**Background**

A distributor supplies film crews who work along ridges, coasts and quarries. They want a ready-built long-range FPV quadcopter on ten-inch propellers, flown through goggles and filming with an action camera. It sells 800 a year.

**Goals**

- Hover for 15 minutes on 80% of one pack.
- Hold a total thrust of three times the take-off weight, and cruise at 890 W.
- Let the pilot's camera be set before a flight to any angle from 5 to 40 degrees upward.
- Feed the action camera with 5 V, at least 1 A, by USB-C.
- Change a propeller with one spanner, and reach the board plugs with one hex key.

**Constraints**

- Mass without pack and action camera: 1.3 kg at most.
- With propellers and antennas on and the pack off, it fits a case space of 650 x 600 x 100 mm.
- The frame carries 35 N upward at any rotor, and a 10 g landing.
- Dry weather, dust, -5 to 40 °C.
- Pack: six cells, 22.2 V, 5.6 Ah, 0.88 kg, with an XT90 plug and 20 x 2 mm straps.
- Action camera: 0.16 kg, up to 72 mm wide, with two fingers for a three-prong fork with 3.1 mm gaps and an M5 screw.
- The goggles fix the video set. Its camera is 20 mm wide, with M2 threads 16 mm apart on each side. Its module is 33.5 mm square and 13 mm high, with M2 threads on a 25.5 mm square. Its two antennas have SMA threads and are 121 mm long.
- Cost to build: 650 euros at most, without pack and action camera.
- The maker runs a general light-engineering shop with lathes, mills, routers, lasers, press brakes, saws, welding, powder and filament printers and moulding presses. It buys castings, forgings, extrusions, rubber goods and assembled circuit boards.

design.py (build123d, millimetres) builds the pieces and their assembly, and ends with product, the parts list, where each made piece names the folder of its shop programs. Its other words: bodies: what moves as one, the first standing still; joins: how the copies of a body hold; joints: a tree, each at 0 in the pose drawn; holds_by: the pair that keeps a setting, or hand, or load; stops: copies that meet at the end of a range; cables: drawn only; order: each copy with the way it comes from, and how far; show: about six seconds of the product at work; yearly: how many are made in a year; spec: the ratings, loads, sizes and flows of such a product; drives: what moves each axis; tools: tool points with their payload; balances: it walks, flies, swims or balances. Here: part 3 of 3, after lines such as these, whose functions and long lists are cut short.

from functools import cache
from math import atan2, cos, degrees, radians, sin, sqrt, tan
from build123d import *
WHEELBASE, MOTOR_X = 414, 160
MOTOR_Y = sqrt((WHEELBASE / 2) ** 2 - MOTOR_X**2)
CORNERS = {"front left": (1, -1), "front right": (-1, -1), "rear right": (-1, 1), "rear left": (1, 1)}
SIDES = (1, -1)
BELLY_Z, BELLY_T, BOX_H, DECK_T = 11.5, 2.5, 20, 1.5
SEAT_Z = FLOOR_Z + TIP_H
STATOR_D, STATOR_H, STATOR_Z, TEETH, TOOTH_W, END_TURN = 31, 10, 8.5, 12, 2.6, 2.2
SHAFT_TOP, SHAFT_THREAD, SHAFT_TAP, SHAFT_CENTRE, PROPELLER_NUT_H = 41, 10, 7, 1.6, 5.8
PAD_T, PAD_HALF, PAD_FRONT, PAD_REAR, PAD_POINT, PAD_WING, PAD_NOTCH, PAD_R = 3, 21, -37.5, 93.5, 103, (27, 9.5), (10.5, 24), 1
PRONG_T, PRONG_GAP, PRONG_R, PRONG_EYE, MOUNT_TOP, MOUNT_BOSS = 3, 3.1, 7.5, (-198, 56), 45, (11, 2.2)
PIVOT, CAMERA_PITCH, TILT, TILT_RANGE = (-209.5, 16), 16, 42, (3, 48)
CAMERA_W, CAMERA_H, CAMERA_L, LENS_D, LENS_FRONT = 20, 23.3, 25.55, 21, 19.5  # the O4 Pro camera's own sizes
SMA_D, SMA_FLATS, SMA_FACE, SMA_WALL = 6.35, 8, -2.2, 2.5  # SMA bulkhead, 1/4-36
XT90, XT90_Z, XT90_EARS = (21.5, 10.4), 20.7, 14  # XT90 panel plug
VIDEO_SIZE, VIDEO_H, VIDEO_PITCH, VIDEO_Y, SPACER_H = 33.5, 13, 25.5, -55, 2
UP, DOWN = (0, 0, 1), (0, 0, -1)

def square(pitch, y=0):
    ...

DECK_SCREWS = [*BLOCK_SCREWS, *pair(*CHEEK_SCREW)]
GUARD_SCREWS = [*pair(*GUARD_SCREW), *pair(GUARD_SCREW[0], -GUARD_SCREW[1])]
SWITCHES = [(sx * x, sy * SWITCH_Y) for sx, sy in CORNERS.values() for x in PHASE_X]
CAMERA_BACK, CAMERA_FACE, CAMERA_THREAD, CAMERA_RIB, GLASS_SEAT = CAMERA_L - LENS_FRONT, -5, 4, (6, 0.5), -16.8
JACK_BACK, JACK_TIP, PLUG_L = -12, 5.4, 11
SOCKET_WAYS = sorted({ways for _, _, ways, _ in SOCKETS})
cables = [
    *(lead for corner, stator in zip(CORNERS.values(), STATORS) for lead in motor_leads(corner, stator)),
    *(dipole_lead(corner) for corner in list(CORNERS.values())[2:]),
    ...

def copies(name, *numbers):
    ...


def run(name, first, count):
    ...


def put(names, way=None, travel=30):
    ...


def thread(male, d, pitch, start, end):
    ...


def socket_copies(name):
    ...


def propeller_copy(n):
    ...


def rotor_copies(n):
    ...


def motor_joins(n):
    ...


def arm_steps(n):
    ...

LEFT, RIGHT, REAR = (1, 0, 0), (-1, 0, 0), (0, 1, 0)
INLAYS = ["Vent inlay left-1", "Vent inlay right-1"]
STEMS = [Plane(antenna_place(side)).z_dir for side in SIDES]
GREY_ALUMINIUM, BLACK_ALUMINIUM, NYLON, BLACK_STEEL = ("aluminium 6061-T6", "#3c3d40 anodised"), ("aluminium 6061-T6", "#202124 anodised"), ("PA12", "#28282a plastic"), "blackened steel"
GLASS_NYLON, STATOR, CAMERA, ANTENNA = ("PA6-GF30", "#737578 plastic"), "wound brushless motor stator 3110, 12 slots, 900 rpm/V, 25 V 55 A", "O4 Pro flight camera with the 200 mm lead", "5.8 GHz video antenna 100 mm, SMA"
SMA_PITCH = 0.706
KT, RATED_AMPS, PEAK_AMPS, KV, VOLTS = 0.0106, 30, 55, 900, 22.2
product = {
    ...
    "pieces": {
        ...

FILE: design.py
        "Bearing outer ring": {"bought": "BEARING 685"},
        "Bearing inner ring": {"bought": "BEARING 685"},
        "Preload ring": {"bought": "ORING 5x1"},
        "Propeller nut": {"bought": "low flanged nylon-insert propeller locknut M5", "material": "steel", "finish": BLACK_STEEL, "grams": 1.6, "threads": [thread(False, 5, 0.8, (0, 0, 0), (0, 0, PROPELLER_NUT_H))]},
        "Camera": {"bought": CAMERA, "finish": "#232325 plastic", "grams": 15,
                   "threads": [thread(False, 2, 0.4, (side * CAMERA_W / 2, 0, z), (side * (CAMERA_W / 2 - CAMERA_THREAD), 0, z)) for side in SIDES for z in (0, CAMERA_PITCH)]},
        "Camera glass": {"bought": CAMERA, "material": "glass", "finish": "#101218 plastic", "grams": 1},
        "Video module": {"bought": "O4 Pro video transmitter module, 7.4 to 26.4 V 10 W", "material": "aluminium", "finish": "#55575b paint", "grams": 16,
                         "threads": [thread(False, 2, 0.4, (x, y, 0), (x, y, 4.5)) for x, y in square(VIDEO_PITCH)]},
        "Antenna jack": {"bought": "SMA bulkhead jack on a coaxial pigtail", "material": "brass", "finish": "brass", "grams": 2.5, "threads": [thread(True, SMA_D, SMA_PITCH, (0, 0, SMA_FACE - SMA_WALL), (0, 0, JACK_TIP))]},
        "Jack nut": {"bought": "SMA panel nut 1/4-36", "material": "brass", "finish": "brass", "grams": 0.4, "threads": [thread(False, SMA_D, SMA_PITCH, (0, 0, SMA_FACE), (0, 0, SMA_FACE + 1.8))]},
        "Antenna plug": {"bought": ANTENNA, "material": "brass", "finish": "brass", "grams": 3, "threads": [thread(False, SMA_D, SMA_PITCH, (0, 0, 0), (0, 0, JACK_TIP))]},
        "Video antenna": {"bought": ANTENNA, "finish": "#232325 plastic", "grams": 7},
        "Dipole": {"bought": "900 MHz receiver dipole antenna, overmoulded", "material": "TPE", "finish": "#1a1a1c plastic", "grams": 3.5},
        "Receiver": {"bought": "900 MHz diversity radio receiver in a sleeve, 5 V 0.5 W", "finish": "black plastic", "grams": 3},
        "GPS module": {"bought": "satellite receiver module with patch antenna, 5 V 0.2 W", "finish": "#b79a76 plastic", "grams": 9},
        "Battery plug": {"bought": "XT90 panel battery connector, 90 A", "finish": "#d9b41c plastic", "grams": 10,
                         "threads": [thread(False, 2.5, 0.45, (side * XT90_EARS, 0, 0), (side * XT90_EARS, 0, -3.5)) for side in SIDES]},
        "Capacitor": {"bought": "low-ESR electrolytic capacitor 1000 uF 35 V", "finish": "#1d2a4a plastic", "grams": 4.5},
        "USB socket": {"bought": "USB-C receptacle, 16 pins", "finish": "stainless steel", "grams": 0.8},
        "Outlet socket": {"bought": "upright USB-C receptacle, 24 pins", "finish": "stainless steel", "grams": 0.8},
        "Power switch": {"bought": "MOSFET CSD18509Q5B, 40 V, 1 milliohm", "finish": "black plastic", "grams": 0.1},
        "Gap pad": {"bought": "soft thermal gap pad 2 thick, 6 W/mK", "material": "silicone", "finish": "#8fa3b8 plastic", "grams": 0.55},
        **{f"Socket {ways}-way": {"bought": f"JST SH socket with plug, {ways} ways", "finish": "#e8e2d0 plastic", "grams": 0.04 * ways} for ways in SOCKET_WAYS},
        "Grommet": {"bought": "silicone board grommet M3", "material": "silicone", "finish": "#6b4aa8 plastic", "grams": 0.2},
        "Short spacer": {"bought": "nylon spacer 4 x 2.2 x 2", "material": "PA6", "finish": "black plastic"},
        "Long spacer": {"bought": "nylon spacer 4 x 2.2 x 5", "material": "PA6", "finish": "black plastic"},
        "Outlet spacer": {"bought": "nylon spacer 4 x 2.2 x 10", "material": "PA6", "finish": "black plastic"},
        **{name: {"bought": size, "finish": BLACK_STEEL} for size, names in {
            "ISO7380 M3x6": ["Shaft screw"], "ISO7380 M3x8": ["Tip screw", "Deck screw", "Motor screw"], "ISO7380 M3x10": ["Root screw", "Nose screw", "Canopy screw", "Holder screw"],
            "ISO7380 M3x30": ["Stack screw"], "ISO7380 M2.5x6": ["Plug screw"], "ISO10642 M3x8": ["Belly screw", "Guard screw"], "ISO4762 M2x6": ["Camera screw"],
            "ISO7045 M2x6": ["Cradle screw"], "ISO7045 M2x8": ["Video screw"], "ISO7045 M2x10": ["Port screw"], "ISO7045 M2x16": ["Outlet screw"], "ISO7089 M3": ["Shaft washer"],
            "ISO4032 M3": ["Stack nut"], "ISO10511 M3": ["Stack locknut"], "ISO4032 M2": ["Small nut"], "CLINCH M3": ["Press nut"]}.items() for name in names},
    },
    "bodies": {
        "frame": ["Belly plate-1"],
        **{f"{name} rotor": rotor_copies(n) for n, name in enumerate(CORNERS, 1)},
        "camera": ["Camera-1", "Camera glass-1", *run("Camera damper", 1, 2), *run("Camera screw", 1, 4)],
    },
    # Every screw that runs in metal has thread lock (a nylon patch under the canopy, which would craze); the joins name it only on those that turn
    "joins": [
        *(join for n in range(1, 5) for join in motor_joins(n)),
        *([name, "Belly plate-1", "press"] for name in run("Press nut", 1, len(GUARD_SCREWS))),
        *([f"Dipole-{n}", f"Dipole holder-{n}", "press"] for n in (1, 2)),
        *([name, "Camera-1", "glue"] for name in copies("Camera screw", 1, 3)),  # thread lock on the pivots
        *([name, "Canopy-1", "glue"] for name in INLAYS),
        *(["Canopy-1", f"Front panel {side}-1", "snap"] for side in ("left", "right")),
        *([name, f"{owner}-1", "solder"] for owner in ("Speed controller", "Flight controller", "Port board", "Outlet board") for name in socket_copies(owner)),
        ["USB socket-1", "Port board-1", "solder"], ["Outlet socket-1", "Outlet board-1", "solder"], ["Capacitor-1", "Speed controller-1", "solder"],
        *([name, "Speed controller-1", "solder"] for name in run("Power switch", 1, len(SWITCHES))),
        *([name, "Heat spreader-1", "glue"] for name in run("Gap pad", 1, 4)),  # self-adhesive
        ["Capacitor-1", "Belly plate-1", "glue"],  # bedded in silicone, so that its leads do not carry it
        ["Pack plate-1", "Battery pad-1", "glue"],  # stands for the pack's two straps, which hold the plate here while the pack is off
        ["Battery pad-1", "Belly plate-1", "glue"], ["GPS module-1", "GPS cradle-1", "glue"], ["Receiver-1", "Deck-1", "glue"],  # by double-sided tape
    ],
    "joints": [
        *({"name": name, "type": "hinge", "on": "frame", "moves": f"{name} rotor", "at": [sx * MOTOR_X, sy * MOTOR_Y, SEAT_Z + STATOR_Z], "axis": [0, 0, -sx * sy]} for name, (sx, sy) in CORNERS.items()),
        {"name": "camera tilt", "type": "hinge", "on": "frame", "moves": "camera", "at": [0, *PIVOT], "axis": [-1, 0, 0], "range": [limit - TILT for limit in TILT_RANGE], "holds_by": ["Camera damper-1", "Cheek left-1"]},
    ],
    # The camera's two upper screws, in their arc slots, draw the cheeks against the dampers and keep the tilt; the pivots are set just snug.
    "stops": [{"joint": "camera tilt", "at": limit - TILT, "between": ["Camera screw-2", "Cheek left-1"]} for limit in TILT_RANGE],
    "drives": [{"joint": name, "by": [f"Stator core-{n}", f"Flux ring-{n}"], "rated": round(KT * RATED_AMPS, 2), "peak": round(KT * PEAK_AMPS, 2), "speed": round(KV * VOLTS * 6)} for n, name in enumerate(CORNERS, 1)],  # speed without a propeller
    "tools": [{"on": "Action mount-1", "at": [0, *PRONG_EYE], "payload_kg": 0.16}, {"on": "Battery pad-1", "at": [0, 20, BELLY_Z - PAD_T], "payload_kg": 0.88}],
    "balances": True,
    # Rails: the pack gives 22.2 V (25.2 V full; 14 A in hover, 40 A in cruise, 81 A at the four drives' rated torque) through the XT90 plug and two 10 AWG leads to the speed controller and its capacitor.
    #   Two shunts in the return measure that current. The flight controller counts the charge used, and holds the throttle to 90 A in all (120 A for three seconds), so that the peak torque is one or two drives' at a time.
    #   The speed controller makes 10 V for its gate drivers and 3.3 V for its processors, and passes the pack's voltage through a 2.5 A fuse up the 12-way link: three 1 A contacts feed and three return
    #   (1.9 A at most), beside four throttle lines, telemetry and the current signal.
    #   The flight controller makes 12 V 1 A (video module, 5-way cable), 5 V 2 A (receiver, 4-way; satellite module, 6-way) and 3.3 V (processor, gyro, barometer, log memory).
    #   The outlet board takes the pack's voltage through a 0.75 A fuse of its own by a 2-way cable, and makes 5 V 1.5 A for the action camera. The port board brings USB, behind a TVS array, and two buttons by a 6-way cable.
    # Motors: one 55 A channel and three 16 AWG leads each; braking is electrical, and position comes from back-EMF, whose loss shuts a blocked channel off. Camera and antennas have coaxial leads, taped along their way.
    # Stop: there is no button or main fuse; the radio's arming switch, or loss of its link, stops all four channels, and unplugging isolates the craft.
    #   A suppressor diode guards the bridges, and the flight controller watches the pack's voltage. The pack and its two straps are the pilot's, and are left off.
    "cables": cables,
    "order": [
        *(group for n in range(1, 5) for group in arm_steps(n)),
        {"group": "camera", "steps": [put(["Camera-1", "Camera glass-1"]), put(["Camera damper-1"], LEFT), put(["Camera damper-2"], RIGHT)]},
        {"group": "nose", "steps": [put(["Cheek right-1"]), put(["Nose panel right-1"], RIGHT), put(["Action mount-1", "Standoff-3"], LEFT), put(run("Nose screw", 4, 3), RIGHT),
                                    put(["@camera"], LEFT), put(run("Camera screw", 3, 2), RIGHT), put(["Cheek left-1"], LEFT), put(["Nose panel left-1"], LEFT),
                                    put([*run("Nose screw", 1, 3), *run("Camera screw", 1, 2)], LEFT)]},
        {"group": "tail", "steps": [put(["Tail block-1"]), *(step for n, stem in enumerate(STEMS, 1) for step in (put([f"Antenna jack-{n}"], -stem), put([f"Jack nut-{n}"], stem))),
                                    {"put": ["Battery plug-1"], "path": [[0, -3, 0], [0, 0, -20]]}, put(run("Plug screw", 1, 2), REAR)]},
        {"group": "speed controller", "steps": [put(["Speed controller-1"]), put(run("Power switch", 1, len(SWITCHES)), DOWN), put([*socket_copies("Speed controller"), "Capacitor-1"], UP),
                                                put(run("Grommet", 1, 4), UP)]},
        {"group": "flight controller", "steps": [put(["Flight controller-1"]), put(socket_copies("Flight controller"), UP), put(run("Grommet", 5, 4), UP)]},
        {"group": "port", "steps": [put(["Port board-1"]), put([*socket_copies("Port board"), "USB socket-1"], UP)]},
        {"group": "outlet", "steps": [put(["Outlet board-1"]), put(socket_copies("Outlet board"), UP), put(["Outlet socket-1"], DOWN)]},
        {"group": "deck", "steps": [put(["Deck-1"]), put([*run("Port screw", 1, 2), *run("Outlet screw", 1, 2)], UP), put([*run("Long spacer", 1, 2), *run("Outlet spacer", 1, 2)], DOWN),
                                    put(["@port"], DOWN), put(["@outlet"], DOWN), put(["GPS cradle-1", "Receiver-1"], UP), put(run("Cradle screw", 1, 2), UP), put(run("Small nut", 1, 6), DOWN), put(["GPS module-1"], UP)]},
        {"group": "canopy", "steps": [put(["Canopy-1"]), put(INLAYS, DOWN, 40)]},
        put(["Belly plate-1"]), put(run("Press nut", 1, len(GUARD_SCREWS)), UP), put(run("Stack screw", 1, 4), DOWN, 40),
        put(run("Stack nut", 1, 4), UP), put(["Heat spreader-1"], UP), put(run("Gap pad", 1, 4), UP),
        *(step for n in range(1, 5) for step in (put([f"@arm {n}"], UP, 60), put(run("Belly screw", 4 * n - 3, 4), DOWN))),
        put(["@speed controller"], UP), put(["@flight controller"], UP), put(run("Stack locknut", 1, 4), UP),
        put(run("Short spacer", 1, 4), UP), put(["Video module-1"], UP), put(run("Video screw", 1, 4), DOWN),
        put(["@nose"], UP, 60), put(run("Standoff", 1, 2), UP), put(run("Belly screw", 17, 4), DOWN), put(["@tail"], UP),
        put([f"{end} panel {side}-1" for end in ("Front", "Rear") for side in ("left", "right")], UP), put(["@deck"], UP, 40), put(run("Deck screw", 1, len(DECK_SCREWS)), UP),
        put(["Port guard-1"], LEFT), put(["Side guard-1"], RIGHT), put(run("Guard screw", 1, 4), DOWN), put(["Battery pad-1"], DOWN), put(["Pack plate-1"], DOWN),
        put(["@canopy"], UP, 50), put(run("Canopy screw", 1, 2), UP), *(put([f"Antenna plug-{n}", f"Video antenna-{n}"], stem) for n, stem in enumerate(STEMS, 1)),
        put([propeller_copy(n) for n in range(1, 5)], UP), put(run("Propeller nut", 1, 4), UP),
    ],
    "show": [
        {"move": {"camera tilt": TILT_RANGE[0] - TILT}, "seconds": 1},
        {"move": {"camera tilt": 0}, "seconds": 1},
        {"move": {name: 360 for name in CORNERS}, "seconds": 1.5},
        {"move": {name: 3240 for name in CORNERS}, "seconds": 3, "steady": True},
    ],
    "spec": {"grams": 1075, "volts": VOLTS, "watts": 890, "loads": [{"on": "Motor seat-1", "newtons": 35, "way": [0, 0, 1]}]},  # mass without the pack; cruise power; one rotor's full thrust
}
